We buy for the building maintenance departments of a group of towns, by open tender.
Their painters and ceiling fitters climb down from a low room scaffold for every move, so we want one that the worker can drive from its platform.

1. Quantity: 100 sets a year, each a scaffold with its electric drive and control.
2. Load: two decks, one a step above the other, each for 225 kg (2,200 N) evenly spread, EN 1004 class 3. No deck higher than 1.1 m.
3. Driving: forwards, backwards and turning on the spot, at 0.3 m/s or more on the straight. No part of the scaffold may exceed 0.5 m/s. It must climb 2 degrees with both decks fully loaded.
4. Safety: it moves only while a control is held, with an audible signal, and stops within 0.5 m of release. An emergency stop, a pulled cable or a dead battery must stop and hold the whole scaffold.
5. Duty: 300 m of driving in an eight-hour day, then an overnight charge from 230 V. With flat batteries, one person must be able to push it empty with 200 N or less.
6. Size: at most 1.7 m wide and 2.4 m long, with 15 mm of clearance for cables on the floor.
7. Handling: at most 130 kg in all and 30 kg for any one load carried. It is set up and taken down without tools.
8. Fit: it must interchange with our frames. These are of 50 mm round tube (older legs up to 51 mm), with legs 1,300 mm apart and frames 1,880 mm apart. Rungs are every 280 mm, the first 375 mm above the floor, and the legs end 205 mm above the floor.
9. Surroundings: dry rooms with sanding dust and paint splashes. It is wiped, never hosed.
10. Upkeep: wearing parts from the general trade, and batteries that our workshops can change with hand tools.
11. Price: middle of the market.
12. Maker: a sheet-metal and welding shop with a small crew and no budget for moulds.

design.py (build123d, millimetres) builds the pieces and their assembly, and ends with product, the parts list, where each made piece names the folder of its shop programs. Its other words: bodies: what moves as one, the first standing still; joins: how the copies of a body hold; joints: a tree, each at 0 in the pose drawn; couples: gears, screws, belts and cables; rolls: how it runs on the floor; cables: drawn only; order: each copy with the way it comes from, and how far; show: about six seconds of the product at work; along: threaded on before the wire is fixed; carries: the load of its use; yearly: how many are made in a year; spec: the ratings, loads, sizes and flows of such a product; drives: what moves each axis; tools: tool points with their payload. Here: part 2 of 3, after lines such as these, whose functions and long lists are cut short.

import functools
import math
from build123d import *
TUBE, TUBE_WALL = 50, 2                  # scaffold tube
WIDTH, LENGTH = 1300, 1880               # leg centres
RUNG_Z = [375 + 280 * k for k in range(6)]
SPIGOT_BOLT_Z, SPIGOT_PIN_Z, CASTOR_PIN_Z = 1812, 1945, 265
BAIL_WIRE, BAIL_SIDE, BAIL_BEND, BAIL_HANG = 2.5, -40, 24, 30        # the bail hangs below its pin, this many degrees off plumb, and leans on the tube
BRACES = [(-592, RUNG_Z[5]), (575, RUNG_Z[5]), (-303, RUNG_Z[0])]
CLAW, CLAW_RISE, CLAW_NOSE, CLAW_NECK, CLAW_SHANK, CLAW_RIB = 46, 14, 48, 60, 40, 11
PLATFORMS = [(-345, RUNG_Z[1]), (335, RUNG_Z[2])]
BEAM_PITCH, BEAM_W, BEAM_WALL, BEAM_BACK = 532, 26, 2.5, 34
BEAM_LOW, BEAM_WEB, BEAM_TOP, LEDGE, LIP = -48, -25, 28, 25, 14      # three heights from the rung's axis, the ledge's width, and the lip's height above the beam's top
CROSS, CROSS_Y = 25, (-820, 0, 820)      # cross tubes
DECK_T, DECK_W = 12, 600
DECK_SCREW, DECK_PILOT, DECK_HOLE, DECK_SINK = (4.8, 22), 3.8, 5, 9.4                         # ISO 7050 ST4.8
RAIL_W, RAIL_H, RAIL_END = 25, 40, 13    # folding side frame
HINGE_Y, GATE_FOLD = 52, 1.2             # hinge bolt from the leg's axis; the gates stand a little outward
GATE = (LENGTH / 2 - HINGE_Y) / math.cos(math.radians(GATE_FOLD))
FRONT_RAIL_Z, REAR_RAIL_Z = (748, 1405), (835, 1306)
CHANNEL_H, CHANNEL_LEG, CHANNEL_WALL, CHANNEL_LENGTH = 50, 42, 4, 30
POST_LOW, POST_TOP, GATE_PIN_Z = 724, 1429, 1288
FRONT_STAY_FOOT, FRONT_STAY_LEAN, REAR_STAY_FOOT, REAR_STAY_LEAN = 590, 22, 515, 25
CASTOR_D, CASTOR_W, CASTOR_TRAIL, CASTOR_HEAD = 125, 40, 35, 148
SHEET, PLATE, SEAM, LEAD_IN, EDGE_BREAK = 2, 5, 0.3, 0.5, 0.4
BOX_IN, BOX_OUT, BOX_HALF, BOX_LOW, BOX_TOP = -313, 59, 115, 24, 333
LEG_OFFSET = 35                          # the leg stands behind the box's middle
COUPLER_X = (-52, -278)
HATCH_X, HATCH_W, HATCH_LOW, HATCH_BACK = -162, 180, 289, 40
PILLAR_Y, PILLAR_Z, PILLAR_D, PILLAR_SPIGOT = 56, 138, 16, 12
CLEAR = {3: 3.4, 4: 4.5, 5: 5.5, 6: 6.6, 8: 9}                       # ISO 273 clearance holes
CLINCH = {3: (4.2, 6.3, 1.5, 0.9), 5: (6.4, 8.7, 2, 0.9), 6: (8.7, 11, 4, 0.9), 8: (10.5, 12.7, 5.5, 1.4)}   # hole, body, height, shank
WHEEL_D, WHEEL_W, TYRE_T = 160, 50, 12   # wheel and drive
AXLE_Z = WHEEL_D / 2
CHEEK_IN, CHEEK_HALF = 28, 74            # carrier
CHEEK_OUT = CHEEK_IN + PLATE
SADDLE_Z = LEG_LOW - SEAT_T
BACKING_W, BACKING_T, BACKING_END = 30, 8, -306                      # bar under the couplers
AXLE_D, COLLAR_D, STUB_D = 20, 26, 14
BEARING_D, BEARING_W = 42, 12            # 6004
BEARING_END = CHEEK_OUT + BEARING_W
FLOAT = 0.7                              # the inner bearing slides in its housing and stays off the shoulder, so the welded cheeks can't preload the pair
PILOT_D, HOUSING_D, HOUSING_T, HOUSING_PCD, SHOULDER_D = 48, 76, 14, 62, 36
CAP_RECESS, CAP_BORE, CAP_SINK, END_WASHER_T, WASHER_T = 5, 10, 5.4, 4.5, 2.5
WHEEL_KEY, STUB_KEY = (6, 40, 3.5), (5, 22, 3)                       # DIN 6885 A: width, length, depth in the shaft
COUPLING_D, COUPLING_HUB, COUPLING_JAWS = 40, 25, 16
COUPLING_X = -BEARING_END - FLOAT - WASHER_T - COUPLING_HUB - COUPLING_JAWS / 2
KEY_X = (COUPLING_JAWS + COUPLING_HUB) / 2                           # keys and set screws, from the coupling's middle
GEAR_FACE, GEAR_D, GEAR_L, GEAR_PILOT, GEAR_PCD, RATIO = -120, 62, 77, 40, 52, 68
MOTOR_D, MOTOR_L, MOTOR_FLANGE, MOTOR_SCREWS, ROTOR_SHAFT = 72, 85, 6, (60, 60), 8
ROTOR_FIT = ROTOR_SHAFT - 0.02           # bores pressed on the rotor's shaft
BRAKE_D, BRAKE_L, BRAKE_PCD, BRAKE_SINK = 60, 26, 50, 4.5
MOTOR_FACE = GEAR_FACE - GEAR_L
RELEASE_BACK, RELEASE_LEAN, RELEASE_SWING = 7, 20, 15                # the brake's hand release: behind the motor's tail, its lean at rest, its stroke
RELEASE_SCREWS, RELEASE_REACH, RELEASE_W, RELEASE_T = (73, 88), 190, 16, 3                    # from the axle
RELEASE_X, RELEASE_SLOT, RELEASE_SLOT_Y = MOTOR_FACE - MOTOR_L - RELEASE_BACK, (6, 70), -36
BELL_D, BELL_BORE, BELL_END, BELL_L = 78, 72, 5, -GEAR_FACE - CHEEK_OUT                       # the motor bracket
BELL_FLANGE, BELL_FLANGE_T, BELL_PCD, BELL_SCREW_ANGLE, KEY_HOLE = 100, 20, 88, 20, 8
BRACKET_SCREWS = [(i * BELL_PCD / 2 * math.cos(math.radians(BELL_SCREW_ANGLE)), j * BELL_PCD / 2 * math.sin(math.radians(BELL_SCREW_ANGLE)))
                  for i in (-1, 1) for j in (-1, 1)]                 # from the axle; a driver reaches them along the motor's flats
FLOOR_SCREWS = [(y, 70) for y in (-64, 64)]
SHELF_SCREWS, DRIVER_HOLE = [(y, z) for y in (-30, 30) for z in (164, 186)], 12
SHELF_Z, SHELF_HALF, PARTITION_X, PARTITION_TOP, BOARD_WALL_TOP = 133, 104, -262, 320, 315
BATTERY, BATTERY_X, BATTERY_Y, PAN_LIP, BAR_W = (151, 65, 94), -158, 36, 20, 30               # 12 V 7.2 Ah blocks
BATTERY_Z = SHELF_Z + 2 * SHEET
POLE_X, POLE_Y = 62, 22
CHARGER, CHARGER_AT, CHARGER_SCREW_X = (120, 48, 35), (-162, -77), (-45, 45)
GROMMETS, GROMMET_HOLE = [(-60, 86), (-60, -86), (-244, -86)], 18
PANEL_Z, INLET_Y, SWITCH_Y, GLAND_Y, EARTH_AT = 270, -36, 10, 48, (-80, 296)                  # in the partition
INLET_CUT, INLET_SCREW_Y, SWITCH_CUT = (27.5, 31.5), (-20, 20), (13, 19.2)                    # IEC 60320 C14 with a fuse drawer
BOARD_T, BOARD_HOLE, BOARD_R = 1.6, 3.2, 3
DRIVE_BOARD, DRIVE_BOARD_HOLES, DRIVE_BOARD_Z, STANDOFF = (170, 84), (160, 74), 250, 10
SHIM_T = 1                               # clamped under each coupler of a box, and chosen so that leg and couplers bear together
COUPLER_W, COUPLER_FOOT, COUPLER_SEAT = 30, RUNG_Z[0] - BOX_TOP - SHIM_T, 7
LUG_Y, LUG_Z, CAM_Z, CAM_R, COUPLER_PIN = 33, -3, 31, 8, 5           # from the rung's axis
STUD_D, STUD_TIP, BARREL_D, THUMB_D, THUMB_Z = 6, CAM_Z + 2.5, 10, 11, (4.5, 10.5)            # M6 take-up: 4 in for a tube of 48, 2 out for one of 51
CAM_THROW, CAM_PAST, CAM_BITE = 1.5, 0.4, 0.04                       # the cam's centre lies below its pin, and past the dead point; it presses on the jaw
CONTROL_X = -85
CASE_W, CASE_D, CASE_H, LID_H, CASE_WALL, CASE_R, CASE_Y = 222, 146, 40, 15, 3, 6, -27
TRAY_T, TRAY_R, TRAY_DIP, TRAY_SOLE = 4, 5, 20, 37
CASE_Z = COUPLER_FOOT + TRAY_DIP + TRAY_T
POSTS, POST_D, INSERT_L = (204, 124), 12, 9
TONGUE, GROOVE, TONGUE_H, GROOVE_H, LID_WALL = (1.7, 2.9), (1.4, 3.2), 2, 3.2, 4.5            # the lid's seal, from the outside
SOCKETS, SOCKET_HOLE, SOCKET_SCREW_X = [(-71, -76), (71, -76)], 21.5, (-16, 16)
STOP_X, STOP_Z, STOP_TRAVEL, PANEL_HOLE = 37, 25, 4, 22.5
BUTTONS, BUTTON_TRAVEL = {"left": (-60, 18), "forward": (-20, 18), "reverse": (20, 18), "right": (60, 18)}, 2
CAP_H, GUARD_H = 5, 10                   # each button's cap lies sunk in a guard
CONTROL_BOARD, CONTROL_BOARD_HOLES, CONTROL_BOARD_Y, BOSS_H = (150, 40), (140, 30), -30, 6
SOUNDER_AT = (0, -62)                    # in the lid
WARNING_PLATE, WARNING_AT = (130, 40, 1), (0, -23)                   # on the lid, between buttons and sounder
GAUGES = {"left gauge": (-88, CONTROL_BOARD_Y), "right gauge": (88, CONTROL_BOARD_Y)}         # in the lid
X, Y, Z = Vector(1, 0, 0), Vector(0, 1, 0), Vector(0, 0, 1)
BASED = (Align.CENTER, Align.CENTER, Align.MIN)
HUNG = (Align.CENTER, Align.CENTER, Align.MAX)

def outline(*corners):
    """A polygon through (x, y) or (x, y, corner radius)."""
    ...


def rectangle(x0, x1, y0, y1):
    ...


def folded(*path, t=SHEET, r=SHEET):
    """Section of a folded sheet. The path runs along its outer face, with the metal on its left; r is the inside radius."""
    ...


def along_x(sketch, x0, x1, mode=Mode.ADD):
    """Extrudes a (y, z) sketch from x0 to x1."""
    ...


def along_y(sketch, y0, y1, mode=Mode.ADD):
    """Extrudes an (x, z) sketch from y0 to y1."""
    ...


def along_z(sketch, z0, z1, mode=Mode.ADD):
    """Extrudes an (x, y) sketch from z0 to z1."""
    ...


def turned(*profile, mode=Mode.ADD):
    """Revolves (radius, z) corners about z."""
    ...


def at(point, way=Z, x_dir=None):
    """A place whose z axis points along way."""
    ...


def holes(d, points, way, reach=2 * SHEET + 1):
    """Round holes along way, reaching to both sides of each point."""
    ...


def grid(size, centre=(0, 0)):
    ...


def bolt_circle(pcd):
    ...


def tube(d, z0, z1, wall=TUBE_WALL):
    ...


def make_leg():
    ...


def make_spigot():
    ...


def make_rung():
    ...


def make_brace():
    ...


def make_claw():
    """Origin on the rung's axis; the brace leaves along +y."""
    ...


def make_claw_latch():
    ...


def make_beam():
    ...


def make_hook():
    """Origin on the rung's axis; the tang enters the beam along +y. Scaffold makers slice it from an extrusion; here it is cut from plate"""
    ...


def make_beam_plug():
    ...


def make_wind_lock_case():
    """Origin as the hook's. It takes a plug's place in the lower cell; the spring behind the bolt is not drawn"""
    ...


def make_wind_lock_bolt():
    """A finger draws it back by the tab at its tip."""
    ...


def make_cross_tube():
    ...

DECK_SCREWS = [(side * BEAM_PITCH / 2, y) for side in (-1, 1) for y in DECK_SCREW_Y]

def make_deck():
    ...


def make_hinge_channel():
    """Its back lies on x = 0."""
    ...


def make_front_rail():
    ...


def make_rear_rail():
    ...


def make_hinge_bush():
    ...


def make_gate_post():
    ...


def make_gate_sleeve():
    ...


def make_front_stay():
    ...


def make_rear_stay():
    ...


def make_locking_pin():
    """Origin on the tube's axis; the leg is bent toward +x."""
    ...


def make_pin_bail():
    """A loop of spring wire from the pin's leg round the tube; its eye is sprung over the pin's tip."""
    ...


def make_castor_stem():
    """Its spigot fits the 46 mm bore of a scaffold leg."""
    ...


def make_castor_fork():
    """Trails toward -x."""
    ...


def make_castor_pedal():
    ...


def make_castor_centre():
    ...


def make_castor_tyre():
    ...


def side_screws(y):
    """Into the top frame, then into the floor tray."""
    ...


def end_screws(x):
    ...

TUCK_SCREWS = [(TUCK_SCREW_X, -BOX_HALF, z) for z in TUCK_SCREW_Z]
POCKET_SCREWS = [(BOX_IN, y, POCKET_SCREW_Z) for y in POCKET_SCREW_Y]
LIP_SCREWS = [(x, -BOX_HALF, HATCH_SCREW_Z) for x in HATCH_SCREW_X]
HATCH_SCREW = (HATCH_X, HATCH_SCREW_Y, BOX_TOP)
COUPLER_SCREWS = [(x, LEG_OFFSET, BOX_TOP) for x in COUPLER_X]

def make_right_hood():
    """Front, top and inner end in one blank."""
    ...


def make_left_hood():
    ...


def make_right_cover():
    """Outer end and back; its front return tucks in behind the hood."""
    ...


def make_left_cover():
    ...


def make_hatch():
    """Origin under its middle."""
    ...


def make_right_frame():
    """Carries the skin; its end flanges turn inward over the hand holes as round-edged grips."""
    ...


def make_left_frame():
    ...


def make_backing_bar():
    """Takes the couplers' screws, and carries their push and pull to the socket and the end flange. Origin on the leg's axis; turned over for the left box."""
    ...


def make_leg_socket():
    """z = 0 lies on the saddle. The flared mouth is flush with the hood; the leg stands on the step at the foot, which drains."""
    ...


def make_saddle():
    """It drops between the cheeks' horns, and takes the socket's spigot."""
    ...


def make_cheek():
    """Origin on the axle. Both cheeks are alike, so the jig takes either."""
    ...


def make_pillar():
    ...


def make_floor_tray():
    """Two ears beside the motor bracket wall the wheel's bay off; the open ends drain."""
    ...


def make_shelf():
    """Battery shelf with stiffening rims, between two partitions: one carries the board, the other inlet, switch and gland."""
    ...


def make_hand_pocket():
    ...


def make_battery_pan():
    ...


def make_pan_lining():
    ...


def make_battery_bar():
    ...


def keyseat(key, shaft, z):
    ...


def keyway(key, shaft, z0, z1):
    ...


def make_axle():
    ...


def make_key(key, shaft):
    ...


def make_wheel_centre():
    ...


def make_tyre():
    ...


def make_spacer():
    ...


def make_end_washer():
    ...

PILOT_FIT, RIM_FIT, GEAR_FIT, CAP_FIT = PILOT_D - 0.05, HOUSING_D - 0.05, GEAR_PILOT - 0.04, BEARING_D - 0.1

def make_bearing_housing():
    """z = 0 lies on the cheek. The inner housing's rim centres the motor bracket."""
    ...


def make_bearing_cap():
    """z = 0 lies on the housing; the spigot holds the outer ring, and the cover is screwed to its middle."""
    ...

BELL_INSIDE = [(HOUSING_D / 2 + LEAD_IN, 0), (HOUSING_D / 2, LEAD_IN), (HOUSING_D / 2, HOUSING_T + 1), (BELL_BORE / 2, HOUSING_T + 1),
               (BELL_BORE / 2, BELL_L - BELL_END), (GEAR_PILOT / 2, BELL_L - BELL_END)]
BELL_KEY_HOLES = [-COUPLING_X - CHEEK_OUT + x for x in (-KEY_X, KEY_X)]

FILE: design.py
def make_motor_bracket():
    """A bell round the coupling, z = 0 on the cheek. Its two H7 registers, on the bearing housing and for the gearbox, keep the shafts within 0.1 of one line."""
    with BuildPart() as bracket:
        turned(*BELL_INSIDE, (GEAR_PILOT / 2, BELL_L - LEAD_IN), (GEAR_PILOT / 2 + LEAD_IN, BELL_L), (BELL_D / 2 - LEAD_IN, BELL_L), (BELL_D / 2, BELL_L - LEAD_IN),
               (BELL_D / 2, BELL_FLANGE_T), (BELL_FLANGE / 2, BELL_FLANGE_T), (BELL_FLANGE / 2, 0))
        holes(CLEAR[5], [(z, y, 0) for y, z in BRACKET_SCREWS], Z, BELL_FLANGE_T)
        holes(CLEAR[5], [(*p, BELL_L) for p in bolt_circle(GEAR_PCD)], Z, BELL_END)
        holes(KEY_HOLE, [(BELL_D / 2, 0, z) for z in BELL_KEY_HOLES], X)  # for the set screws' key
    return bracket.part


def make_inner_ring():
    with BuildPart() as ring:
        tube(27, 0, BEARING_W, (27 - AXLE_D) / 2)
    return ring.part


def make_outer_ring():
    with BuildPart() as ring:
        tube(BEARING_D, 0, BEARING_W, (BEARING_D - 27.1) / 2)
    return ring.part


def jaws(turn, angle):
    """Two opposite sectors of the coupling."""
    with BuildSketch() as sectors:
        with PolarLocations(0, 2, turn):
            add(outline((0, 0), *[tuple(X.rotate(Axis.Z, a) * COUPLING_D)[:2] for a in (-angle / 2, angle / 2)]))
        Circle(COUPLING_D / 2, mode=Mode.INTERSECT)
        Circle(10, mode=Mode.SUBTRACT)
    return sectors.sketch


def make_coupling_hub():
    """Origin at the coupling's middle; turned end for end, its jaws fall between the other hub's."""
    half = COUPLING_JAWS / 2
    with BuildPart() as hub:
        tube(COUPLING_D, half, half + COUPLING_HUB, (COUPLING_D - STUB_D) / 2)
        along_z(jaws(45, 50), 2 - half, half)
        keyway(STUB_KEY, STUB_D, half, half + COUPLING_HUB)
        holes(5, [(COUPLING_D / 2, 0, KEY_X)], X, COUPLING_D / 2 - STUB_D / 2)
    return hub.part


def make_coupling_spider():
    half = COUPLING_JAWS / 2 - 2
    with BuildPart() as spider:
        tube(COUPLING_D, -half, half, 13)
        for turn in (45, -45):
            along_z(jaws(turn, 50), -half, half, Mode.SUBTRACT)
    return spider.part


def motor_flange():
    with BuildSketch() as flange:
        RectangleRounded(MOTOR_D + 1, MOTOR_D + 1, 6)
    return flange.sketch


def make_gear_case():
    """z = 0 is the gearbox's face."""
    r, bore = GEAR_D / 2, STUB_D / 2 + 0.05
    with BuildPart() as case:
        along_z(motor_flange(), -GEAR_L, 8 - GEAR_L)
        turned((0, 4), (GEAR_FIT / 2 - LEAD_IN, 4), (GEAR_FIT / 2, 4 - LEAD_IN), (GEAR_FIT / 2, 0), (r, 0), (r, -GEAR_L), (0, -GEAR_L))
        turned((0, 4), (bore, 4), (bore, -18), (r - 4, -18), (r - 4, 4 - GEAR_L), (GEAR_PILOT / 2, 4 - GEAR_L), (GEAR_PILOT / 2, -GEAR_L), (0, -GEAR_L), mode=Mode.SUBTRACT)
        holes(5, bolt_circle(GEAR_PCD), Z, 12)
        holes(5, [(*p, -GEAR_L) for p in grid(MOTOR_SCREWS)], Z, 8)
    return case.part


def make_gear_output():
    """Output shaft and planet carriers; their teeth are not drawn."""
    tip, drum = COUPLING_X - COUPLING_JAWS / 2 - GEAR_FACE, GEAR_D / 2 - 5
    with BuildPart() as output:
        turned((0, tip), (STUB_D / 2 - LEAD_IN, tip), (STUB_D / 2, tip - LEAD_IN), (STUB_D / 2, -18.1), (drum, -18.1), (drum, 4.1 - GEAR_L), (7.1, 4.1 - GEAR_L), (7.1, 21 - GEAR_L), (0, 21 - GEAR_L))
        keyseat(STUB_KEY, STUB_D, COUPLING_X - KEY_X - GEAR_FACE)
    return output.part


def make_sun_pinion():
    """z = 0 is the motor's face; its teeth are not drawn."""
    with BuildPart() as pinion:
        tube(14, 5, 20, 7 - ROTOR_FIT / 2)
    return pinion.part


def make_motor_stator():
    r, bore, pilot = MOTOR_D / 2, ROTOR_SHAFT / 2 + 0.05, GEAR_PILOT / 2 - 0.02
    with BuildPart() as stator:
        along_z(motor_flange(), -MOTOR_FLANGE, 0)
        turned((0, 3), (pilot - LEAD_IN, 3), (pilot, 3 - LEAD_IN), (pilot, 0), (r, 0), (r, -MOTOR_L, 2), (0, -MOTOR_L))
        turned((0, 3), (bore, 3), (bore, -10), (23, -10), (23, 14 - MOTOR_L), (bore, 14 - MOTOR_L), (bore, -MOTOR_L), (0, -MOTOR_L), mode=Mode.SUBTRACT)
        holes(CLEAR[5], grid(MOTOR_SCREWS), Z, MOTOR_FLANGE)
        holes(4, [(*p, -MOTOR_L) for p in bolt_circle(BRAKE_PCD)], Z, 11)
    return stator.part


def make_motor_rotor():
    """Shaft, armature, commutator and brake stub."""
    r, tail = ROTOR_SHAFT / 2, -MOTOR_L - 12
    with BuildPart() as rotor:
        turned((0, 19), (r, 19), (r, -10.1), (22.5, -10.1), (22.5, -56), (11, -56), (11, 14.1 - MOTOR_L), (r, 14.1 - MOTOR_L), (r, tail), (0, tail))
    return rotor.part


RELEASE_RING = 4


def make_brake_coil():
    r = BRAKE_D / 2
    with BuildPart() as brake:
        turned((6, 0), (r, 0), (r, -BRAKE_L), (6, -BRAKE_L), (6, -8.1), (20.5, -8.1), (20.5, -3.9), (6, -3.9))
        turned((r - 2, -RELEASE_BACK - 0.05), (r, -RELEASE_BACK - 0.05), (r, RELEASE_RING - RELEASE_BACK + 0.05), (r - 2, RELEASE_RING - RELEASE_BACK + 0.05), mode=Mode.SUBTRACT)
        with Locations(*[at((*p, -BRAKE_L), -Z) for p in bolt_circle(BRAKE_PCD)]):
            CounterBoreHole(CLEAR[4] / 2, 3.75, BRAKE_SINK)
    return brake.part


def make_brake_lever():
    """The hand release, pointing along +x: its cam ring lifts the brake's pressure plate, latches at both ends and opens a switch, inside the brake."""
    with BuildPart() as lever:
        with BuildSketch():
            Circle(BRAKE_D / 2 + 4)
            SlotCenterPoint((RELEASE_SCREWS[1] / 2, 0), (RELEASE_SCREWS[1], 0), RELEASE_W)
            Circle(BRAKE_D / 2 - 1.95, mode=Mode.SUBTRACT)
        extrude(amount=RELEASE_RING)
        holes(4, [(x, 0, 0) for x in RELEASE_SCREWS], Z)
    return lever.part


def make_release_handle():
    """Brings the brake's lever up into the inner hand pocket, so that the scaffold can be pushed without power."""
    foot = RELEASE_SCREWS[0] - RELEASE_W / 2
    with BuildPart() as handle:
        along_z(outline(*[(x, y, 6) for x, y in ((foot, -RELEASE_W / 2), (RELEASE_REACH, -RELEASE_W / 2), (RELEASE_REACH, RELEASE_W / 2), (foot, RELEASE_W / 2))]), -RELEASE_T, 0)
        holes(CLEAR[4], [(x, 0, 0) for x in RELEASE_SCREWS], Z)
    return handle.part


def make_brake_disc():
    with BuildPart() as disc:
        tube(40, -8, -4, 20 - ROTOR_FIT / 2)
    return disc.part


# ================================================================ electrics in the box
def make_battery():
    with BuildPart() as battery:
        Box(*BATTERY, align=BASED)
        fillet(battery.edges(), 2)
        with Locations((POLE_X, -POLE_Y, BATTERY[2]), (POLE_X, POLE_Y, BATTERY[2])):
            Box(6.3, 3, 6, align=BASED)
    return battery.part


def make_charger():
    with BuildPart() as charger:
        Box(*CHARGER, align=BASED)
        with Locations((0, 0, CHARGER[2])):
            with GridLocations(0, 8, 1, 5):
                Box(CHARGER[0], 4, 6, mode=Mode.SUBTRACT)
        holes(4, [(x, 0, 0) for x in CHARGER_SCREW_X], Z, 8)
    return charger.part


def board(size, pitch):
    with BuildPart() as part:
        with BuildSketch():
            RectangleRounded(*size, BOARD_R)
            with Locations(*grid(pitch)):
                Circle(BOARD_HOLE / 2, mode=Mode.SUBTRACT)
        extrude(amount=BOARD_T)
    return part.part


def make_drive_board():
    return board(DRIVE_BOARD, DRIVE_BOARD_HOLES)


def make_control_board():
    return board(CONTROL_BOARD, CONTROL_BOARD_HOLES)


def inlet_mouth():
    return outline((-12, -3), (12, -3), (12, 8), (7, 13), (-7, 13), (-12, 8))


def make_mains_inlet():
    """Its terminals lie in a sealed boot."""
    with BuildPart() as inlet:
        with BuildSketch():
            RectangleRounded(50, 35, 6)
        extrude(amount=3)
        with BuildSketch():
            RectangleRounded(INLET_CUT[0] - 0.5, INLET_CUT[1] - 0.5, 1)
        extrude(amount=-24)
        along_z(inlet_mouth(), -14, 3, Mode.SUBTRACT)
        along_z(rectangle(-11, 11, -14, -6), 3, 4)
        with Locations((-7, 3, -14), (7, 3, -14), (0, 7, -14)):
            Box(2, 4, 12, align=BASED)
        holes(CLEAR[3], [(y, 0, 0) for y in INLET_SCREW_Y], Z)
    return inlet.part


def make_inlet_cap():
    """Its skirt is squeezed into the inlet's mouth, and it covers the fuse drawer."""
    with BuildPart() as cap:
        with BuildSketch(Plane.XY.offset(3)):
            RectangleRounded(31, 35, 3)
        extrude(amount=4)
        along_z(rectangle(-11, 11, -14, -6), 3, 4, Mode.SUBTRACT)
        for wall, mode in ((0.2, Mode.ADD), (-1.3, Mode.SUBTRACT)):
            along_z(offset(inlet_mouth(), wall, kind=Kind.INTERSECTION, mode=Mode.PRIVATE), -1, 3, mode)
        along_z(rectangle(-6, 6, 13, 16), 7, 14)
    return cap.part


def make_main_switch():
    with BuildPart() as switch:
        Box(21, 15, 2, align=BASED)
        Box(19, 12.7, 11, align=HUNG)
        Box(7.8, 4.8, 17, align=HUNG)
        along_y(outline((-8.3, 2), (8.3, 2), (8.3, 5), (-8.3, 3)), -5, 5)
    return switch.part


def make_gland():
    with BuildPart() as gland:
        turned((4, -8), (8, -8), (8, 0), (7.6, 0), (7.6, 5.5), (10.6, 5.5), (10.6, 25, 4), (4, 25))
        with BuildSketch():
            RegularPolygon(19 / 2, 6, major_radius=False)
            Circle(4, mode=Mode.SUBTRACT)
        extrude(amount=3.5)
    return gland.part


def make_grommet():
    r = GROMMET_HOLE / 2
    with BuildPart() as grommet:
        turned((r - 2, -2), (r - 0.5, -2), (r + 0.7, 0), (r, 0), (r, SHEET), (r + 2, SHEET), (r + 2, SHEET + 2), (r - 2, SHEET + 2))
    return grommet.part


# ================================================================ quick coupler: origin on the rung's axis, eye bolt toward -y
def make_coupler_base():
    foot, half = -COUPLER_FOOT, COUPLER_W / 2
    with BuildPart() as base:
        with BuildSketch(Plane.YZ):
            add(outline((-14, foot), (14, foot), (14, foot + 9), (LUG_Y + 5, LUG_Z - 5), (LUG_Y, LUG_Z), (-LUG_Y, LUG_Z), (-LUG_Y - 5, LUG_Z - 5), (-14, foot + 9)))
            with Locations((-LUG_Y, LUG_Z), (LUG_Y, LUG_Z)):
                Circle(7.1)
                Circle(COUPLER_PIN / 2, mode=Mode.SUBTRACT)
            Circle(TUBE / 2, mode=Mode.SUBTRACT)
        extrude(amount=half, both=True)
        along_x(rectangle(-TUBE, -20, LUG_Z - 8, TUBE), -3.5, 3.5, Mode.SUBTRACT)
        along_x(rectangle(20, TUBE, LUG_Z - 8, TUBE), -8, 8, Mode.SUBTRACT)
        CounterBoreHole(CLEAR[8] / 2, 7, COUPLER_FOOT - COUPLER_SEAT)
    return base.part


def make_coupler_jaw():
    half, seat = COUPLER_W / 2, CAM_Z - CAM_THROW - CAM_R + CAM_BITE
    with BuildPart() as jaw:
        with BuildSketch(Plane.YZ):
            Circle(TUBE / 2 + 6)
            add(outline((-TUBE, seat - 7), (0, seat - 7), (0, LUG_Z + 8), (TUBE, LUG_Z + 8), (TUBE, TUBE), (-TUBE, TUBE)), mode=Mode.INTERSECT)
            add(outline((-LUG_Y - 9, seat - 7), (0, seat - 7), (0, seat), (-LUG_Y - 3, seat), (-LUG_Y - 5.5, seat + 1), (-LUG_Y - 9, seat)))  # its lip keeps the cam on
        extrude(amount=half, both=True)
        with BuildSketch(Plane.YZ):
            add(outline((LUG_Y - 6.5, LUG_Z), (LUG_Y + 6.5, LUG_Z), (26, 16), (20, 10)))
            with Locations((LUG_Y, LUG_Z)):
                Circle(6.5)
        extrude(amount=7.8, both=True)
        holes(TUBE, [(0, 0, 0)], X, COUPLER_W)
        holes(COUPLER_PIN, [(0, LUG_Y, LUG_Z)], X, COUPLER_W)
        along_x(rectangle(-TUBE, -LUG_Y + 4, 0, TUBE), -3.5, 3.5, Mode.SUBTRACT)
    return jaw.part


def swivel_head(play, mode=Mode.ADD):
    """The headed stem of the eye, on which the bolt turns."""
    low = THUMB_Z[0]
    turned((0, 0), (2.25 + play, 0), (2.25 + play, low + 2), (3.75 + play, low + 2), (3.75 + play, low + 4 + play), (0, low + 4 + play), mode=mode)


def make_coupler_eye():
    """Eye, bolt and barrel nut have their origin on the bolt's axis, level with the rung's."""
    with BuildPart() as eye:
        with Locations(at((0, 0, LUG_Z), X)):
            Cylinder(5.5, 6.4)
        swivel_head(0)
        holes(COUPLER_PIN, [(0, 0, LUG_Z)], X)
    return eye.part


def make_coupler_bolt():
    """Turned by its knurled collar, it screws through the barrel nut until the cam shuts hard, whatever the tube's size; a nylon patch keeps it set."""
    low, top = THUMB_Z
    with BuildPart() as bolt:
        turned((0, low), (THUMB_D / 2, low), (THUMB_D / 2, top), (STUD_D / 2, top), (STUD_D / 2, STUD_TIP), (0, STUD_TIP))
        swivel_head(0.05, Mode.SUBTRACT)
        with PolarLocations(THUMB_D / 2 + 0.3, 8):
            Cylinder(0.9, top, align=BASED, mode=Mode.SUBTRACT)
    return bolt.part


def make_cam_pin():
    """A barrel nut."""
    with BuildPart() as pin:
        with Locations(at((0, 0, CAM_Z), X)):
            Cylinder(BARREL_D / 2, 22)
        holes(STUD_D, [(0, 0, CAM_Z)], Z, BARREL_D)
    return pin.part


def make_coupler_lever():
    """Shut, its cam stands past centre."""
    with BuildPart() as lever:
        with BuildSketch(Plane.YZ):
            with BuildLine():
                back = ThreePointArc((-LUG_Y - 3, CAM_Z + CAM_R - 2 * CAM_THROW), (4, 38), (35, 19))
                belly = ThreePointArc((-LUG_Y - 3, CAM_Z - 1), (3, 33), (32, 16))
                Line(back @ 0, belly @ 0)
                Line(back @ 1, belly @ 1)
            make_face()
            with Locations((-LUG_Y - CAM_PAST, CAM_Z - CAM_THROW)):
                Circle(CAM_R)
            with Locations((-LUG_Y, CAM_Z)):
                Circle(BARREL_D / 2 + 0.02, mode=Mode.SUBTRACT)
        extrude(amount=10, both=True)
        along_x(rectangle(-TUBE, -LUG_Y + 7.5, 0, TUBE), -3.5, 3.5, Mode.SUBTRACT)
    return lever.part


def make_coupler_pin():
    with BuildPart() as pin:
        Cylinder(COUPLER_PIN / 2, COUPLER_W + 2)
    return pin.part


# ================================================================ control unit
def make_control_tray():
    wing = [(-CASE_W / 2 - 1, CASE_Z - TRAY_T), (-TRAY_SOLE / 2 - TRAY_DIP, CASE_Z - TRAY_T), (-TRAY_SOLE / 2, COUPLER_FOOT)]
    with BuildPart() as tray:
        along_y(folded(*wing, *[(-x, z) for x, z in wing[::-1]], t=TRAY_T, r=TRAY_R), CASE_Y - CASE_D / 2 - 1, CASE_Y + CASE_D / 2 + 1)
        fillet(tray.edges().filter_by(Axis.Z), CASE_R + 1)
        holes(CLINCH[8][0], [(0, 0, COUPLER_FOOT)], Z)
        holes(CLEAR[4], [(x, y, CASE_Z) for x, y in grid(POSTS, (0, CASE_Y))], Z)
        holes(SOCKET_HOLE, [(x, y, CASE_Z) for x, y in SOCKETS], Z)
        holes(3, [(x + dx, y, CASE_Z) for x, y in SOCKETS for dx in SOCKET_SCREW_X], Z)
    return tray.part


def case_plan():
    with BuildSketch() as plan:
        with Locations((0, CASE_Y)):
            RectangleRounded(CASE_W, CASE_D, CASE_R)
    return plan.sketch


def case_room(inset):
    """What lies that far inside the housing, less its corner posts: their screws stay outside the seal."""
    x, y = CASE_W / 2 - inset, CASE_D / 2 - inset
    post_x, post_y = ((pitch - POST_D) / 2 + CASE_WALL - inset for pitch in POSTS)
    corner = [(x, post_y, CASE_R - inset), (post_x, post_y, CASE_WALL + inset), (post_x, y, CASE_R - inset)]
    return outline(*[(i * u, CASE_Y + j * v, r) for i, j in ((1, 1), (-1, 1), (-1, -1), (1, -1)) for u, v, r in corner[::i * j]])


def case_band(outer, inner):
    with BuildSketch() as band:
        add(case_room(outer))
        add(case_room(inner), mode=Mode.SUBTRACT)
    return band.sketch


def make_control_housing():
    """Base of a stock moulded box with brass inserts, which its supplier drills; draft is left off."""
    bosses = grid(CONTROL_BOARD_HOLES, (0, CONTROL_BOARD_Y))
    with BuildPart() as housing:
        along_z(case_plan(), 0, CASE_H)
        along_z(case_room(CASE_WALL), CASE_WALL, CASE_H, Mode.SUBTRACT)
        along_z(case_band(*TONGUE), CASE_H, CASE_H + TONGUE_H)
        with Locations(*[(x, y, CASE_WALL) for x, y in bosses]):
            Cylinder(3.7, BOSS_H, align=BASED)
        holes(2.3, [(x, y, CASE_WALL + BOSS_H) for x, y in bosses], Z, BOSS_H + 1.5)
        holes(4, [(x, y, z) for x, y in grid(POSTS, (0, CASE_Y)) for z in (0, CASE_H)], Z, INSERT_L)
        holes(SOCKET_HOLE, SOCKETS, Z)
        holes(PANEL_HOLE, [(STOP_X, CASE_Y - CASE_D / 2, STOP_Z)], Y)
    return housing.part


LID_SINK = 5


def make_control_lid():
    """Its groove holds the gasket and locates on the base's tongue; the inner lip ends short, clear of the stop button's nut."""
    with BuildPart() as lid:
        along_z(case_plan(), 0, LID_H)
        fillet(lid.edges().group_by(Axis.Z)[-1], 1.5)
        along_z(case_room(LID_WALL), 0, LID_H - CASE_WALL, Mode.SUBTRACT)
        along_z(case_room(GROOVE[0]), 0, TONGUE_H / 2, Mode.SUBTRACT)
        along_z(case_band(*GROOVE), 0, GROOVE_H, Mode.SUBTRACT)
        with Locations(*[(x, y, LID_H) for x, y in grid(POSTS, (0, CASE_Y))]):
            CounterBoreHole(CLEAR[4] / 2, 4.25, LID_SINK)
        holes(PANEL_HOLE, [(x, y, LID_H) for x, y in (*BUTTONS.values(), SOUNDER_AT, *GAUGES.values())], Z)
    return lid.part


def make_lid_gasket():
    """Foam, 1.8 high when free; the tongue squeezes it by a third."""
    with BuildPart() as gasket:
        along_z(case_band(*GROOVE), GROOVE_H - 1.8, GROOVE_H)
    return gasket.part


def make_warning_plate():
    """Its print, not drawn: clear the way, bar stairs and floor openings, keep to floors of 2 degrees or less."""
    with BuildPart() as plate:
        with BuildSketch():
            RectangleRounded(*WARNING_PLATE[:2], 3)
        extrude(amount=WARNING_PLATE[2])
    return plate.part


def make_button_body():
    """An arm, tool or board lies on the guard; only a finger reaches the cap."""
    floor = CAP_H - 2.2 - BUTTON_TRAVEL
    with BuildPart() as body:
        turned((0, -32), (9, -32), (9, -18), (11, -18), (11, 0), (15, 0), (15, GUARD_H, 1), (12.2, GUARD_H, 1), (12.2, floor), (8.1, floor),
               (8.1, -2), (9.1, -2), (9.1, -6 - BUTTON_TRAVEL), (0, -6 - BUTTON_TRAVEL))
    return body.part


def make_button_cap():
    with BuildPart() as cap:
        turned((0, -6), (9, -6), (9, -2), (8, -2), (8, CAP_H - 2), (12, CAP_H - 2), (12, CAP_H, 1), (0, CAP_H))
    return cap.part


def make_sounder():
    with BuildPart() as sounder:
        turned((0, -30), (9, -30), (9, -18), (11, -18), (11, 0), (14, 0), (14, 4, 2), (4, 4), (4, 2), (0, 2))
    return sounder.part


def make_battery_gauge():
    with BuildPart() as gauge:
        turned((0, -30), (9, -30), (9, -18), (11, -18), (11, 0), (14, 0), (14, 4, 1), (0, 4))
    return gauge.part


def make_stop_body():
    with BuildPart() as body:
        turned((0, -34), (10, -34), (10, -16), (11, -16), (11, 0), (15, 0), (15, 8), (6.1, 8), (6.1, 0), (8.1, 0), (8.1, -6 - STOP_TRAVEL), (0, -6 - STOP_TRAVEL))
    return body.part


def make_stop_collar():
    with BuildPart() as collar:
        turned((12.2, 8), (16, 8), (16, 13), (12.2, 13))
    return collar.part


def make_stop_head():
    with BuildPart() as head:
        turned((0, -6), (8, -6), (8, 0), (6, 0), (6, 12.5), (12, 12.5), (12, 17.5), (19, 17.5), (19, 31, 4), (0, 33))
    return head.part


def make_socket():
    """Flange socket; +z points away from the tray."""
    with BuildPart() as socket:
        with BuildSketch():
            SlotOverall(40, 9)
            Circle(14)
        extrude(amount=2.5)
        turned((0, -12), (10.5, -12), (10.5, 15), (8, 15), (8, 3), (0, 3))
        holes(CLEAR[3], [(x, 0, 0) for x in SOCKET_SCREW_X], Z)
    return socket.part


def make_plug_ring():
    with BuildPart() as ring:
        turned((10.5, 5), (12.8, 5), (12.8, 25, 1), (7.8, 25), (7.8, 15), (10.5, 15))
        with PolarLocations(13.3, 12):
            Cylinder(1.2, 46, mode=Mode.SUBTRACT)
    return ring.part


def make_plug_body():
    with BuildPart() as body:
        turned((0, 4), (7.8, 4), (7.8, 25), (14, 25, 1), (14, 53, 1), (0, 53))
    return body.part


def make_plug_nut():
    with BuildPart() as nut:
        turned((4, 53), (12.5, 53), (12.5, 65), (9, 71), (4, 71))
        with Locations((0, 0, 66)):
            with PolarLocations(13.4, 6):
                Box(3, 8, 14, mode=Mode.SUBTRACT)
    return nut.part


# ================================================================ standard parts
def shank(d, length):
    return [(0, -length), (d / 2 - 0.1 * d, -length), (d / 2, 0.1 * d - length)]

def hex_socket(d, top):
    with BuildSketch() as socket:
        RegularPolygon(0.31 * d, 6, major_radius=False)
    along_z(socket.sketch, top - 0.35 * d, top, Mode.SUBTRACT)


def make_button_screw(d, length):
    head, high = {3: 5.7, 4: 7.6, 5: 9.5, 6: 10.5, 8: 14}[d] / 2, 0.55 * d
    with BuildPart() as screw:
        with BuildSketch(Plane.XZ):
            with BuildLine():
                Polyline((0.42 * d, high), (0, high), *shank(d, length), (d / 2, 0), (head, 0), (head, 0.15 * high))
                RadiusArc((head, 0.15 * high), (0.42 * d, high), -head)
            make_face()
        revolve()
        hex_socket(d, high)
    return screw.part


def make_cap_screw(d, length):
    head = {3: 5.5, 4: 7, 5: 8.5, 6: 10, 8: 13}[d] / 2
    with BuildPart() as screw:
        turned(*shank(d, length), (d / 2, 0), (head, 0), (head, d), (0, d))
        hex_socket(d, d)
    return screw.part


def make_countersunk_screw(d, length):
    with BuildPart() as screw:
        turned(*shank(d, length), (d / 2, -0.62 * d), (1.12 * d, 0), (0, 0))
        hex_socket(d, 0)
    return screw.part


def make_set_screw(d, length):
    with BuildPart() as screw:
        turned(*shank(d, length), (d / 2, 0), (0, 0))
    return screw.part


def make_tapping_screw(d, length):
    with BuildPart() as screw:
        turned((0, -length), (d / 2, 0.8 * d - length), (d / 2, 0), (0.95 * d, 0), (0.95 * d, 0.8 * d, 1), (0, 0.8 * d))
    return screw.part


def make_deck_screw():
    (d, length), head = DECK_SCREW, DECK_SINK / 2
    with BuildPart() as screw:
        turned((0, -length), (d / 2, 0.8 * d - length), (d / 2, d / 2 - head), (head, 0), (0, 0))
        with PolarLocations(0, 2, angular_range=180):
            Box(d, 1, 2, align=HUNG, mode=Mode.SUBTRACT)
    return screw.part


def make_nut(d, flats, high):
    with BuildPart() as nut:
        with BuildSketch():
            RegularPolygon(flats / 2, 6, major_radius=False)
            Circle(d / 2, mode=Mode.SUBTRACT)
        extrude(amount=high)
    return nut.part


def make_clinch_nut(d):
    hole, body, high, deep = CLINCH[d]
    with BuildPart() as nut:
        turned((d / 2, -deep), (hole / 2, -deep), (hole / 2, 0), (body / 2, 0), (body / 2, high), (d / 2, high))
    return nut.part


def make_ring(bore, d, z0, z1):
    """Washers and shims."""
    with BuildPart() as ring:
        tube(d, z0, z1, (d - bore) / 2)
    return ring.part


def make_stud(d, length):
    with BuildPart() as stud:
        Cylinder(d / 2, length, align=BASED)
    return stud.part


# ================================================================ places
SIDES = (1, -1)                          # right, then left


def box(side):
    """Skin and chassis: the left ones are mirrored."""
    return Location((side * WIDTH / 2, -LEG_OFFSET, 0))


def works(side):
    """What lies inside: the left box holds the same, turned half round."""
    return box(side) * Rot(0, 0, 90 - 90 * side)


def handed(spots, sunk=0):
    """Places of (point, outward way) on both boxes; sunk ones lie that far in and face inward."""
    flip = lambda v, side: Vector(side * v.X, v.Y, v.Z)
    return [box(s) * at(flip(Vector(p) - way * sunk, s), flip(way, s) * (-1 if sunk > 0 else 1)) for s in SIDES for p, way in spots]


def inside(*places):
    return [works(s) * place for s in SIDES for place in places]


def on_axle(x, way=1):
    """At x on the wheel's axis, keys downward."""
    return at((x, 0, AXLE_Z), X * way, -Z)


def facing(way, points):
    return [(p, way) for p in points]


FRONT, BACK = side_screws(-BOX_HALF), side_screws(BOX_HALF)
NUTTED = {"frame": facing(-Y, FRONT[:2]) + facing(Y, BACK[:2]) + facing(-X, end_screws(BOX_IN)) + facing(X, end_screws(BOX_OUT)),
          "floor": facing(-Y, FRONT[2:]) + facing(Y, BACK[2:]), "pocket": facing(-X, POCKET_SCREWS), "cover": facing(-Y, TUCK_SCREWS)}
SKIN_SCREWS = [spot for spots in NUTTED.values() for spot in spots] + [((BOX_OUT, PILLAR_Y, PILLAR_Z), X)]
HATCH_SCREWS = facing(-Y, LIP_SCREWS)
BOARD_PLACE = at((-CHEEK_OUT - SHEET - STANDOFF, 0, DRIVE_BOARD_Z), -X, -Y)
INLET = at((PARTITION_X, INLET_Y, PANEL_Z), -X, -Y)
RELEASE = at((RELEASE_X, 0, AXLE_Z), X, Z.rotate(Axis.X, RELEASE_LEAN))
CONTROL = Location((CONTROL_X, 0, RUNG_Z[5]))
CASE, LID = CONTROL * Pos(0, 0, CASE_Z), CONTROL * Pos(0, 0, CASE_Z + CASE_H)
STOP = CASE * at((STOP_X, CASE_Y - CASE_D / 2, STOP_Z), -Y, X)
BUTTON_PLACES = [LID * Pos(x, y, LID_H) for x, y in BUTTONS.values()]
SOUNDER = LID * Pos(*SOUNDER_AT, LID_H)
GAUGE_PLACES = [LID * Pos(x, y, LID_H) for x, y in GAUGES.values()]
SOCKET_PLACES = [CASE * at((x, y, -TRAY_T), -Z, X) for x, y in SOCKETS]
CONTROL_BOARD_PLACE = CASE * Pos(0, CONTROL_BOARD_Y, CASE_WALL + BOSS_H)
COUPLERS = [Location((s * (WIDTH / 2 + x), 0, RUNG_Z[0]), (0, 0, 90 + 90 * s)) for s in SIDES for x in COUPLER_X] + [CONTROL * Rot(0, 180, 0)]
EYE_BOLTS = [coupler * Pos(0, -LUG_Y, 0) for coupler in COUPLERS]
LEGS = [(s * WIDTH / 2, y) for y in (0, LENGTH) for s in SIDES]
CASTORS = [Location((x, y, 0)) for x, y in LEGS[2:]]
CASTOR_AXLE = at((-CASTOR_TRAIL, 0, CASTOR_D / 2), Y)
ENDS = [Location(), Location((0, LENGTH, 0), (0, 0, 180))]           # at the front rung, and at the rear one
CLAWS = [Pos(x, 0, z) * end for x, z in BRACES for end in ENDS]
HOOKS = [Pos(x + s * BEAM_PITCH / 2, 0, z) * end for x, z in PLATFORMS for s in SIDES for end in ENDS]
LOCK_CORNERS = (1, 3)                    # of each platform's four beam ends, the inner beam's rear one has the wind lock
WIND_LOCKS = [HOOKS[4 * k + corner] for k, corner in enumerate(LOCK_CORNERS)]
PLUGS = [hook * Pos(0, BEAM_BACK, 0) for hook in HOOKS if hook not in WIND_LOCKS]
DECKS = [Pos(x, LENGTH / 2, z) for x, z in PLATFORMS]
FRONT_GATE = Location((WIDTH / 2, HINGE_Y, 0), (0, 0, 90 - GATE_FOLD))
REAR_GATE = Location((WIDTH / 2, LENGTH - HINGE_Y, 0), (0, 0, GATE_FOLD - 90))
GATE_POST = Location((FRONT_GATE * Pos(GATE, 0, 0)).position)
HINGES = [Pos(WIDTH / 2, 0, z) * end for end, rails in zip(ENDS, (FRONT_RAIL_Z, REAR_RAIL_Z)) for z in rails]
PINS = [*[place * at((0, 0, CASTOR_PIN_Z), X * s, -Z.rotate(Axis.X, BAIL_HANG)) for place, s in zip(CASTORS, SIDES)],
        GATE_POST * at((0, 0, GATE_PIN_Z), X, -Z.rotate(Axis.X, -BAIL_HANG))]


def stay_place(gate, rails, foot, lean):
    """A diagonal stands on the lower rail and leans toward the hinge."""
    return gate * at((foot, 0, rails[0] + RAIL_H / 2), Y, Z.rotate(Axis.Y, -lean))


if __name__ == "__main__":
    def copies(piece, places):
        return [place * piece for place in places]

    clinch_m8, lock_nut, tube_bolt = make_clinch_nut(8), make_nut(8, 13, 9.2), make_button_screw(8, 60)
    cheek_screw, short_m3, short_m4, long_m5 = make_button_screw(5, 8), make_button_screw(3, 6), make_button_screw(4, 8), make_cap_screw(5, 25)
    assembly = Compound(children=[
        # scaffold
        *copies(make_leg(), [Pos(x, y, 0) for x, y in LEGS]),  # Leg
        *copies(make_rung(), [Pos(0, y, z) for y in (0, LENGTH) for z in RUNG_Z]),  # Rung
        *copies(make_spigot(), [Pos(x, y, 0) for x, y in LEGS]),  # Spigot
        *copies(tube_bolt, [at((x + math.copysign(TUBE / 2, x), y, SPIGOT_BOLT_Z), X * x) for x, y in LEGS]),  # Spigot bolt
        *copies(lock_nut, [at((x - math.copysign(TUBE / 2, x), y, SPIGOT_BOLT_Z), X * -x) for x, y in LEGS]),  # Spigot nut
        *copies(make_brace(), [at((x, 0, z + CLAW_RISE), Y) for x, z in BRACES]),  # Brace
        *copies(make_claw(), CLAWS),  # Claw
        *copies(make_claw_latch(), CLAWS),  # Claw latch
        *copies(make_beam(), [deck * Pos(s * BEAM_PITCH / 2, 0, 0) * Rot(0, 0, 90 - 90 * s) for deck in DECKS for s in SIDES]),  # Platform beam
        *copies(make_cross_tube(), [deck * Pos(0, y, BEAM_TOP - CROSS / 2) for deck in DECKS for y in CROSS_Y]),  # Cross tube
        *copies(make_hook(), HOOKS),  # Platform hook
        *copies(make_beam_plug(), PLUGS),  # Beam plug
        *copies(make_wind_lock_case(), WIND_LOCKS),  # Wind lock case
        *copies(make_wind_lock_bolt(), WIND_LOCKS),  # Wind lock bolt
        *copies(make_deck(), [deck * Pos(0, 0, BEAM_TOP) for deck in DECKS]),  # Deck
        *copies(make_deck_screw(), [deck * Pos(x, y, BEAM_TOP + DECK_T) for deck in DECKS for x, y in DECK_SCREWS]),  # Deck screw
        *copies(make_hinge_channel(), [hinge * at((0, TUBE / 2, 0), Z, Y) for hinge in HINGES]),  # Hinge channel
        *copies(tube_bolt, [hinge * Pos(0, HINGE_Y, CHANNEL_H / 2) for hinge in HINGES]),  # Hinge bolt
        *copies(lock_nut, [hinge * at((0, HINGE_Y, -CHANNEL_H / 2), -Z) for hinge in HINGES]),  # Hinge nut
        *copies(make_hinge_bush(), [hinge * at((0, HINGE_Y, s * RAIL_H / 2), Z * s) for hinge in HINGES for s in SIDES]),  # Hinge bush
        *copies(make_front_rail(), [FRONT_GATE * Pos(0, 0, z) for z in FRONT_RAIL_Z]),  # Front rail
        *copies(make_rear_rail(), [REAR_GATE * Pos(0, 0, z) for z in REAR_RAIL_Z]),  # Rear rail
        stay_place(FRONT_GATE, FRONT_RAIL_Z, FRONT_STAY_FOOT, FRONT_STAY_LEAN) * make_front_stay(),  # Front stay-1
        stay_place(REAR_GATE, REAR_RAIL_Z, REAR_STAY_FOOT, REAR_STAY_LEAN) * make_rear_stay(),  # Rear stay-1
        GATE_POST * make_gate_post(),  # Gate post-1
        GATE_POST * make_gate_sleeve(),  # Gate sleeve-1
        *copies(make_locking_pin(), PINS),  # Locking pin
        *copies(make_pin_bail(), PINS),  # Pin bail
        *copies(make_castor_stem(), CASTORS),  # Castor stem
        *copies(make_castor_fork(), CASTORS),  # Castor fork
        *copies(make_castor_pedal(), CASTORS),  # Castor pedal
        *copies(make_castor_centre(), [castor * CASTOR_AXLE for castor in CASTORS]),  # Castor centre
        *copies(make_castor_tyre(), [castor * CASTOR_AXLE for castor in CASTORS]),  # Castor tyre
        # skin of the boxes
        box(1) * make_right_hood(),  # Right hood-1
        box(-1) * make_left_hood(),  # Left hood-1
        box(1) * make_right_cover(),  # Right cover-1
        box(-1) * make_left_cover(),  # Left cover-1
        *copies(make_hatch(), [box(s) * Pos(s * HATCH_X, 0, 0) for s in SIDES]),  # Hatch
        *copies(make_button_screw(8, 12), handed(SKIN_SCREWS)),  # Skin screw
        *copies(clinch_m8, handed(SKIN_SCREWS[:-1], 2 * SHEET)),  # Skin nut
        *copies(make_button_screw(5, 10), handed(HATCH_SCREWS, -SHEET)),  # Hatch screw
        *copies(make_clinch_nut(5), handed(HATCH_SCREWS, 2 * SHEET)),  # Hatch nut
        *copies(make_button_screw(5, 12), handed([(HATCH_SCREW, Z)], -SHEET)),  # Hatch top screw
        *copies(cheek_screw, inside(on_axle(BOX_OUT))),  # Cap centre screw
        # couplers
        *copies(make_coupler_base(), COUPLERS),  # Coupler base
        *copies(make_coupler_jaw(), COUPLERS),  # Coupler jaw
        *copies(make_coupler_eye(), EYE_BOLTS),  # Coupler eye
        *copies(make_coupler_bolt(), EYE_BOLTS),  # Coupler eye bolt
        *copies(make_coupler_lever(), COUPLERS),  # Coupler lever
        *copies(make_coupler_pin(), [c * at((0, y, LUG_Z), X) for c in COUPLERS for y in (-LUG_Y, LUG_Y)]),  # Coupler pin
        *copies(make_cam_pin(), EYE_BOLTS),  # Cam pin
        *copies(make_ring(8.4, 28, 0, SHIM_T), handed(facing(Z, COUPLER_SCREWS))),  # Coupler shim
        *copies(make_cap_screw(8, 20), [c * Pos(0, 0, COUPLER_SEAT - COUPLER_FOOT) for c in COUPLERS]),  # Coupler screw
        COUPLERS[-1] * at((0, 0, -COUPLER_FOOT - TRAY_T), -Z) * clinch_m8,  # Coupler nut-1
        # chassis
        box(1) * make_right_frame(),  # Right top frame-1
        box(-1) * make_left_frame(),  # Left top frame-1
        *copies(make_backing_bar(), [box(s) * Pos(0, LEG_OFFSET, BOX_TOP - 2 * SHEET - BACKING_T / 2) * Rot(0, 90 - 90 * s, 0) for s in SIDES]),  # Backing bar
        *copies(make_leg_socket(), [box(s) * Pos(0, LEG_OFFSET, SADDLE_Z) for s in SIDES]),  # Leg socket
        *copies(make_saddle(), [box(s) * Pos(0, 0, SADDLE_Z) for s in SIDES]),  # Saddle
        *copies(make_cheek(), inside(*[at((way * CHEEK_IN, 0, AXLE_Z), X * way, Y * way) for way in (-1, 1)])),  # Cheek
        *copies(make_pillar(), handed([((CHEEK_OUT, PILLAR_Y, PILLAR_Z), X)])),  # Pillar
        *copies(make_floor_tray(), inside(Location())),  # Floor tray
        *copies(cheek_screw, inside(*[at((-CHEEK_OUT - SHEET, y, z), -X) for y, z in FLOOR_SCREWS])),  # Floor screw
        *copies(make_shelf(), inside(Location())),  # Shelf
        *copies(cheek_screw, inside(*[at((-CHEEK_OUT - SHEET, y, z), -X) for y, z in SHELF_SCREWS])),  # Shelf screw
        *copies(make_hand_pocket(), inside(Location())),  # Hand pocket
        # drive
        *copies(make_axle(), inside(on_axle(0))),  # Axle
        *copies(make_key(WHEEL_KEY, AXLE_D), inside(on_axle(0))),  # Wheel key
        *copies(make_wheel_centre(), inside(on_axle(0))),  # Wheel centre
        *copies(make_tyre(), inside(on_axle(0))),  # Tyre
        *copies(make_spacer(), inside(on_axle(WHEEL_W / 2))),  # Wheel spacer
        *copies(make_bearing_housing(), inside(on_axle(-CHEEK_OUT, -1), on_axle(CHEEK_OUT))),  # Bearing housing
        *copies(make_inner_ring(), inside(on_axle(-CHEEK_OUT - FLOAT, -1), on_axle(CHEEK_OUT))),  # Bearing inner ring
        *copies(make_outer_ring(), inside(on_axle(-CHEEK_OUT - FLOAT, -1), on_axle(CHEEK_OUT))),  # Bearing outer ring
        *copies(make_cap_screw(5, 20), inside(*[on_axle(-CHEEK_OUT - HOUSING_T, -1) * Pos(*p) for p in bolt_circle(HOUSING_PCD)])),  # Housing screw
        *copies(make_end_washer(), inside(on_axle(BEARING_END))),  # End washer
        *copies(make_countersunk_screw(6, 16), inside(on_axle(BEARING_END + END_WASHER_T))),  # End screw
        *copies(make_bearing_cap(), inside(on_axle(CHEEK_OUT + HOUSING_T))),  # Bearing cap
        *copies(long_m5, inside(*[on_axle(BOX_OUT - SHEET - CAP_SINK) * Pos(*p) for p in bolt_circle(HOUSING_PCD)])),  # Cap screw
        *copies(make_ring(15, 28, 0, WASHER_T), inside(on_axle(-BEARING_END - FLOAT, -1))),  # Coupling washer
        *copies(make_key(STUB_KEY, STUB_D), inside(on_axle(COUPLING_X + KEY_X), on_axle(COUPLING_X - KEY_X))),  # Coupling key
        *copies(make_coupling_hub(), inside(on_axle(COUPLING_X), on_axle(COUPLING_X, -1))),  # Coupling hub
        *copies(make_coupling_spider(), inside(on_axle(COUPLING_X))),  # Coupling spider
        *copies(make_set_screw(5, 10), inside(*[at((COUPLING_X + x, 0, AXLE_Z - STUB_D / 2 - STUB_KEY[0] + STUB_KEY[2] - 10), -Z) for x in (KEY_X, -KEY_X)])),  # Set screw
        *copies(make_motor_bracket(), inside(on_axle(-CHEEK_OUT, -1))),  # Motor bracket
        *copies(long_m5, inside(*[at((-CHEEK_OUT - BELL_FLANGE_T, y, AXLE_Z + z), -X) for y, z in BRACKET_SCREWS])),  # Bracket screw
        *copies(make_cap_screw(5, 14), inside(*[on_axle(GEAR_FACE + BELL_END) * Pos(*p) for p in bolt_circle(GEAR_PCD)])),  # Gearbox screw
        *copies(make_gear_case(), inside(on_axle(GEAR_FACE))),  # Gearbox case
        *copies(make_gear_output(), inside(on_axle(GEAR_FACE))),  # Gearbox output
        *copies(make_sun_pinion(), inside(on_axle(MOTOR_FACE))),  # Sun pinion
        *copies(make_motor_stator(), inside(on_axle(MOTOR_FACE))),  # Motor stator
        *copies(make_cap_screw(5, 14), inside(*[on_axle(MOTOR_FACE - MOTOR_FLANGE, -1) * Pos(*p) for p in grid(MOTOR_SCREWS)])),  # Motor screw
        *copies(make_motor_rotor(), inside(on_axle(MOTOR_FACE))),  # Motor rotor
        *copies(make_brake_coil(), inside(on_axle(MOTOR_FACE - MOTOR_L))),  # Brake coil
        *copies(make_brake_disc(), inside(on_axle(MOTOR_FACE - MOTOR_L))),  # Brake disc
        *copies(make_cap_screw(4, 30), inside(*[on_axle(MOTOR_FACE - MOTOR_L - BRAKE_L + BRAKE_SINK, -1) * Pos(*p) for p in bolt_circle(BRAKE_PCD)])),  # Brake screw
        *copies(make_brake_lever(), inside(RELEASE)),  # Brake lever
        *copies(make_release_handle(), inside(RELEASE)),  # Release handle
        *copies(short_m4, inside(*[RELEASE * at((x, 0, -RELEASE_T), -Z) for x in RELEASE_SCREWS])),  # Release screw
        # electrics in the boxes
        *copies(make_battery_pan(), inside(Pos(BATTERY_X, 0, SHELF_Z + SHEET))),  # Battery pan
        *copies(make_pan_lining(), inside(Pos(BATTERY_X, 0, SHELF_Z + SHEET))),  # Pan lining
        *copies(make_battery(), inside(*[Pos(BATTERY_X, y, BATTERY_Z) for y in (-BATTERY_Y, BATTERY_Y)])),  # Battery
        *copies(make_battery_bar(), inside(Pos(BATTERY_X, 0, BATTERY_Z + BATTERY[2]))),  # Battery bar
        *copies(make_cap_screw(6, 110), inside(Pos(BATTERY_X, 0, BATTERY_Z + BATTERY[2] + SHEET))),  # Tie screw
        *copies(make_clinch_nut(6), inside(at((BATTERY_X, 0, SHELF_Z), -Z))),  # Tie nut
        *copies(make_charger(), inside(Pos(*CHARGER_AT, BOX_LOW + SHEET))),  # Charger
        *copies(short_m4, inside(*[at((CHARGER_AT[0] + x, CHARGER_AT[1], BOX_LOW), -Z) for x in CHARGER_SCREW_X])),  # Charger screw
        *copies(make_drive_board(), inside(BOARD_PLACE)),  # Drive board
        *copies(make_nut(3, 5.5, STANDOFF), inside(*[BOARD_PLACE * Pos(*p, -STANDOFF) for p in grid(DRIVE_BOARD_HOLES)])),  # Standoff
        *copies(short_m3, inside(*[BOARD_PLACE * Pos(*p, BOARD_T) for p in grid(DRIVE_BOARD_HOLES)])),  # Board screw
        *copies(short_m3, inside(*[BOARD_PLACE * at((*p, -STANDOFF - SHEET), -Z) for p in grid(DRIVE_BOARD_HOLES)])),  # Standoff screw
        *copies(make_mains_inlet(), inside(INLET)),  # Mains inlet
        *copies(make_inlet_cap(), inside(INLET)),  # Inlet cap
        *copies(make_button_screw(3, 8), inside(*[at((PARTITION_X - 3, INLET_Y + y, PANEL_Z), -X) for y in INLET_SCREW_Y])),  # Inlet screw
        *copies(make_clinch_nut(3), inside(*[at((PARTITION_X + SHEET, INLET_Y + y, PANEL_Z), X) for y in INLET_SCREW_Y])),  # Inlet nut
        *copies(make_stud(4, 12), inside(at((PARTITION_X, *EARTH_AT), X))),  # Earth stud
        *copies(make_ring(4.3, 9, 0, 0.8), inside(at((PARTITION_X + SHEET, *EARTH_AT), X))),  # Earth lug
        *copies(make_nut(4, 7, 5), inside(at((PARTITION_X + SHEET + 0.8, *EARTH_AT), X))),  # Earth nut
        *copies(make_main_switch(), inside(at((PARTITION_X, SWITCH_Y, PANEL_Z), -X, Z))),  # Main switch
        *copies(make_gland(), inside(at((PARTITION_X, GLAND_Y, PANEL_Z), -X))),  # Cable gland
        *copies(make_nut(16, 22, 5), inside(at((PARTITION_X + SHEET, GLAND_Y, PANEL_Z), X))),  # Gland nut
        *copies(make_grommet(), inside(*[Pos(x, y, SHELF_Z) for x, y in GROMMETS])),  # Grommet
        # control unit
        CONTROL * make_control_tray(),  # Control tray-1
        CASE * make_control_housing(),  # Control housing-1
        LID * make_control_lid(),  # Control lid-1
        LID * make_lid_gasket(),  # Lid gasket-1
        LID * Pos(*WARNING_AT, LID_H) * make_warning_plate(),  # Warning plate-1
        *copies(make_button_screw(4, 10), [CASE * at((*p, -TRAY_T), -Z) for p in grid(POSTS, (0, CASE_Y))]),  # Tray screw
        *copies(make_cap_screw(4, 16), [LID * Pos(*p, LID_H - LID_SINK) for p in grid(POSTS, (0, CASE_Y))]),  # Lid screw
        CONTROL_BOARD_PLACE * make_control_board(),  # Control board-1
        *copies(make_tapping_screw(2.9, 8), [CONTROL_BOARD_PLACE * Pos(*p, BOARD_T) for p in grid(CONTROL_BOARD_HOLES)]),  # Control board screw
        *copies(make_button_body(), BUTTON_PLACES),  # Button body
        *copies(make_button_cap(), BUTTON_PLACES),  # Button cap
        STOP * make_stop_body(),  # Stop body-1
        STOP * make_stop_collar(),  # Stop collar-1
        STOP * make_stop_head(),  # Stop head-1
        SOUNDER * make_sounder(),  # Sounder-1
        *copies(make_battery_gauge(), GAUGE_PLACES),  # Battery gauge
        *copies(make_nut(22, 25, 3), [place * at((0, 0, -CASE_WALL), -Z, Y) for place in (*BUTTON_PLACES, STOP, SOUNDER, *GAUGE_PLACES)]),  # Panel nut
        *copies(make_socket(), SOCKET_PLACES),  # Cable socket
        *copies(short_m3, [place * Pos(x, 0, 2.5) for place in SOCKET_PLACES for x in SOCKET_SCREW_X]),  # Socket screw
        *copies(make_plug_ring(), SOCKET_PLACES),  # Plug ring
        *copies(make_plug_body(), SOCKET_PLACES),  # Plug body
        *copies(make_plug_nut(), SOCKET_PLACES),  # Plug nut
    ])


# ================================================================ the product
def n(piece, *numbers):
    return [f"{piece}-{k}" for k in numbers]


def share(piece, k, each):
    """The copies of a piece that belong to the k-th box, frame or platform."""
    return n(piece, *range((k - 1) * each + 1, k * each + 1))


def put(names, way, travel, **more):
    return {"put": [names] if isinstance(names, str) else names, "from": list(way), "travel": travel, **more}


def made(folder, material, finish, **more):
    return {"folder": folder, "material": material, "finish": finish, **more}


def bought(name, material, finish, grams, *threads, **more):
    return {"bought": name, "material": material, "finish": finish, "grams": grams, **({"threads": list(threads)} if threads else {}), **more}


def thread(d, pitch, start, end, male=False):
    return {"male": male, "d": d, "pitch": pitch, "from": list(start), "to": list(end)}


PITCH = {3: 0.5, 4: 0.7, 5: 0.8, 6: 1, 8: 1.25}
GREEN, BLACK, GREY = "#0cb350 paint", "black paint", "#dcdce0 plastic"
STEEL, SHEET_STEEL, ALLOY, SHEET_ALLOY, PROFILE = "mild steel S235", "steel DC01", "aluminium 6061-T6", "aluminium 5052-H32", "aluminium 6063-T6"
MOTOR, GEARBOX = "permanent-magnet DC motor 24 V 100 W, 3000 rpm, 0.32 Nm", "planetary gearbox, 3 stages, 68:1, 50 Nm"
BRAKE = "spring-applied disc brake 24 V 6.6 W, sprung for 0.35 Nm, with latching hand release and its switch"
WHEEL = "polyurethane drive wheel 160 x 50, bore 20 H7 with keyway, 400 kg"
COUPLING = "jaw coupling size 19, steel hubs, polyamide spider, bores 14 with keyways, 30 Nm, 60 Nm peak"
COUPLER = "adjustable quick-release tube clamp (half coupler) for 48 to 51 mm tube"
CASTOR = "scaffold swivel castor 125 x 40 with foot brake, 300 kg"
BRACE_CLAW, LOCKING_PIN = "scaffold brace claw with sprung latch", "scaffold locking clip (pipe linch pin) 8 x 80 with spring bail"
WIND_LOCK = "scaffold platform wind lock with sprung bolt, for a beam cell 21 x 20.5"
BUTTON, STOP_BUTTON = "guarded momentary push button 22 mm, 2 NO, 24 V 2 A, IP65", "emergency stop button 22 mm, 2 NC, 24 V 2 A, IP65"
PLUG, ENCLOSURE = "SP21 cable plug, 9 poles, keyed", "stock ABS enclosure 222 x 146 x 55, IP65"
CLINCH_M8 = bought("self-clinching nut M8", "steel", "zinc steel", 4, thread(8, PITCH[8], (0, 0, CLINCH[8][2]), (0, 0, -CLINCH[8][3])))
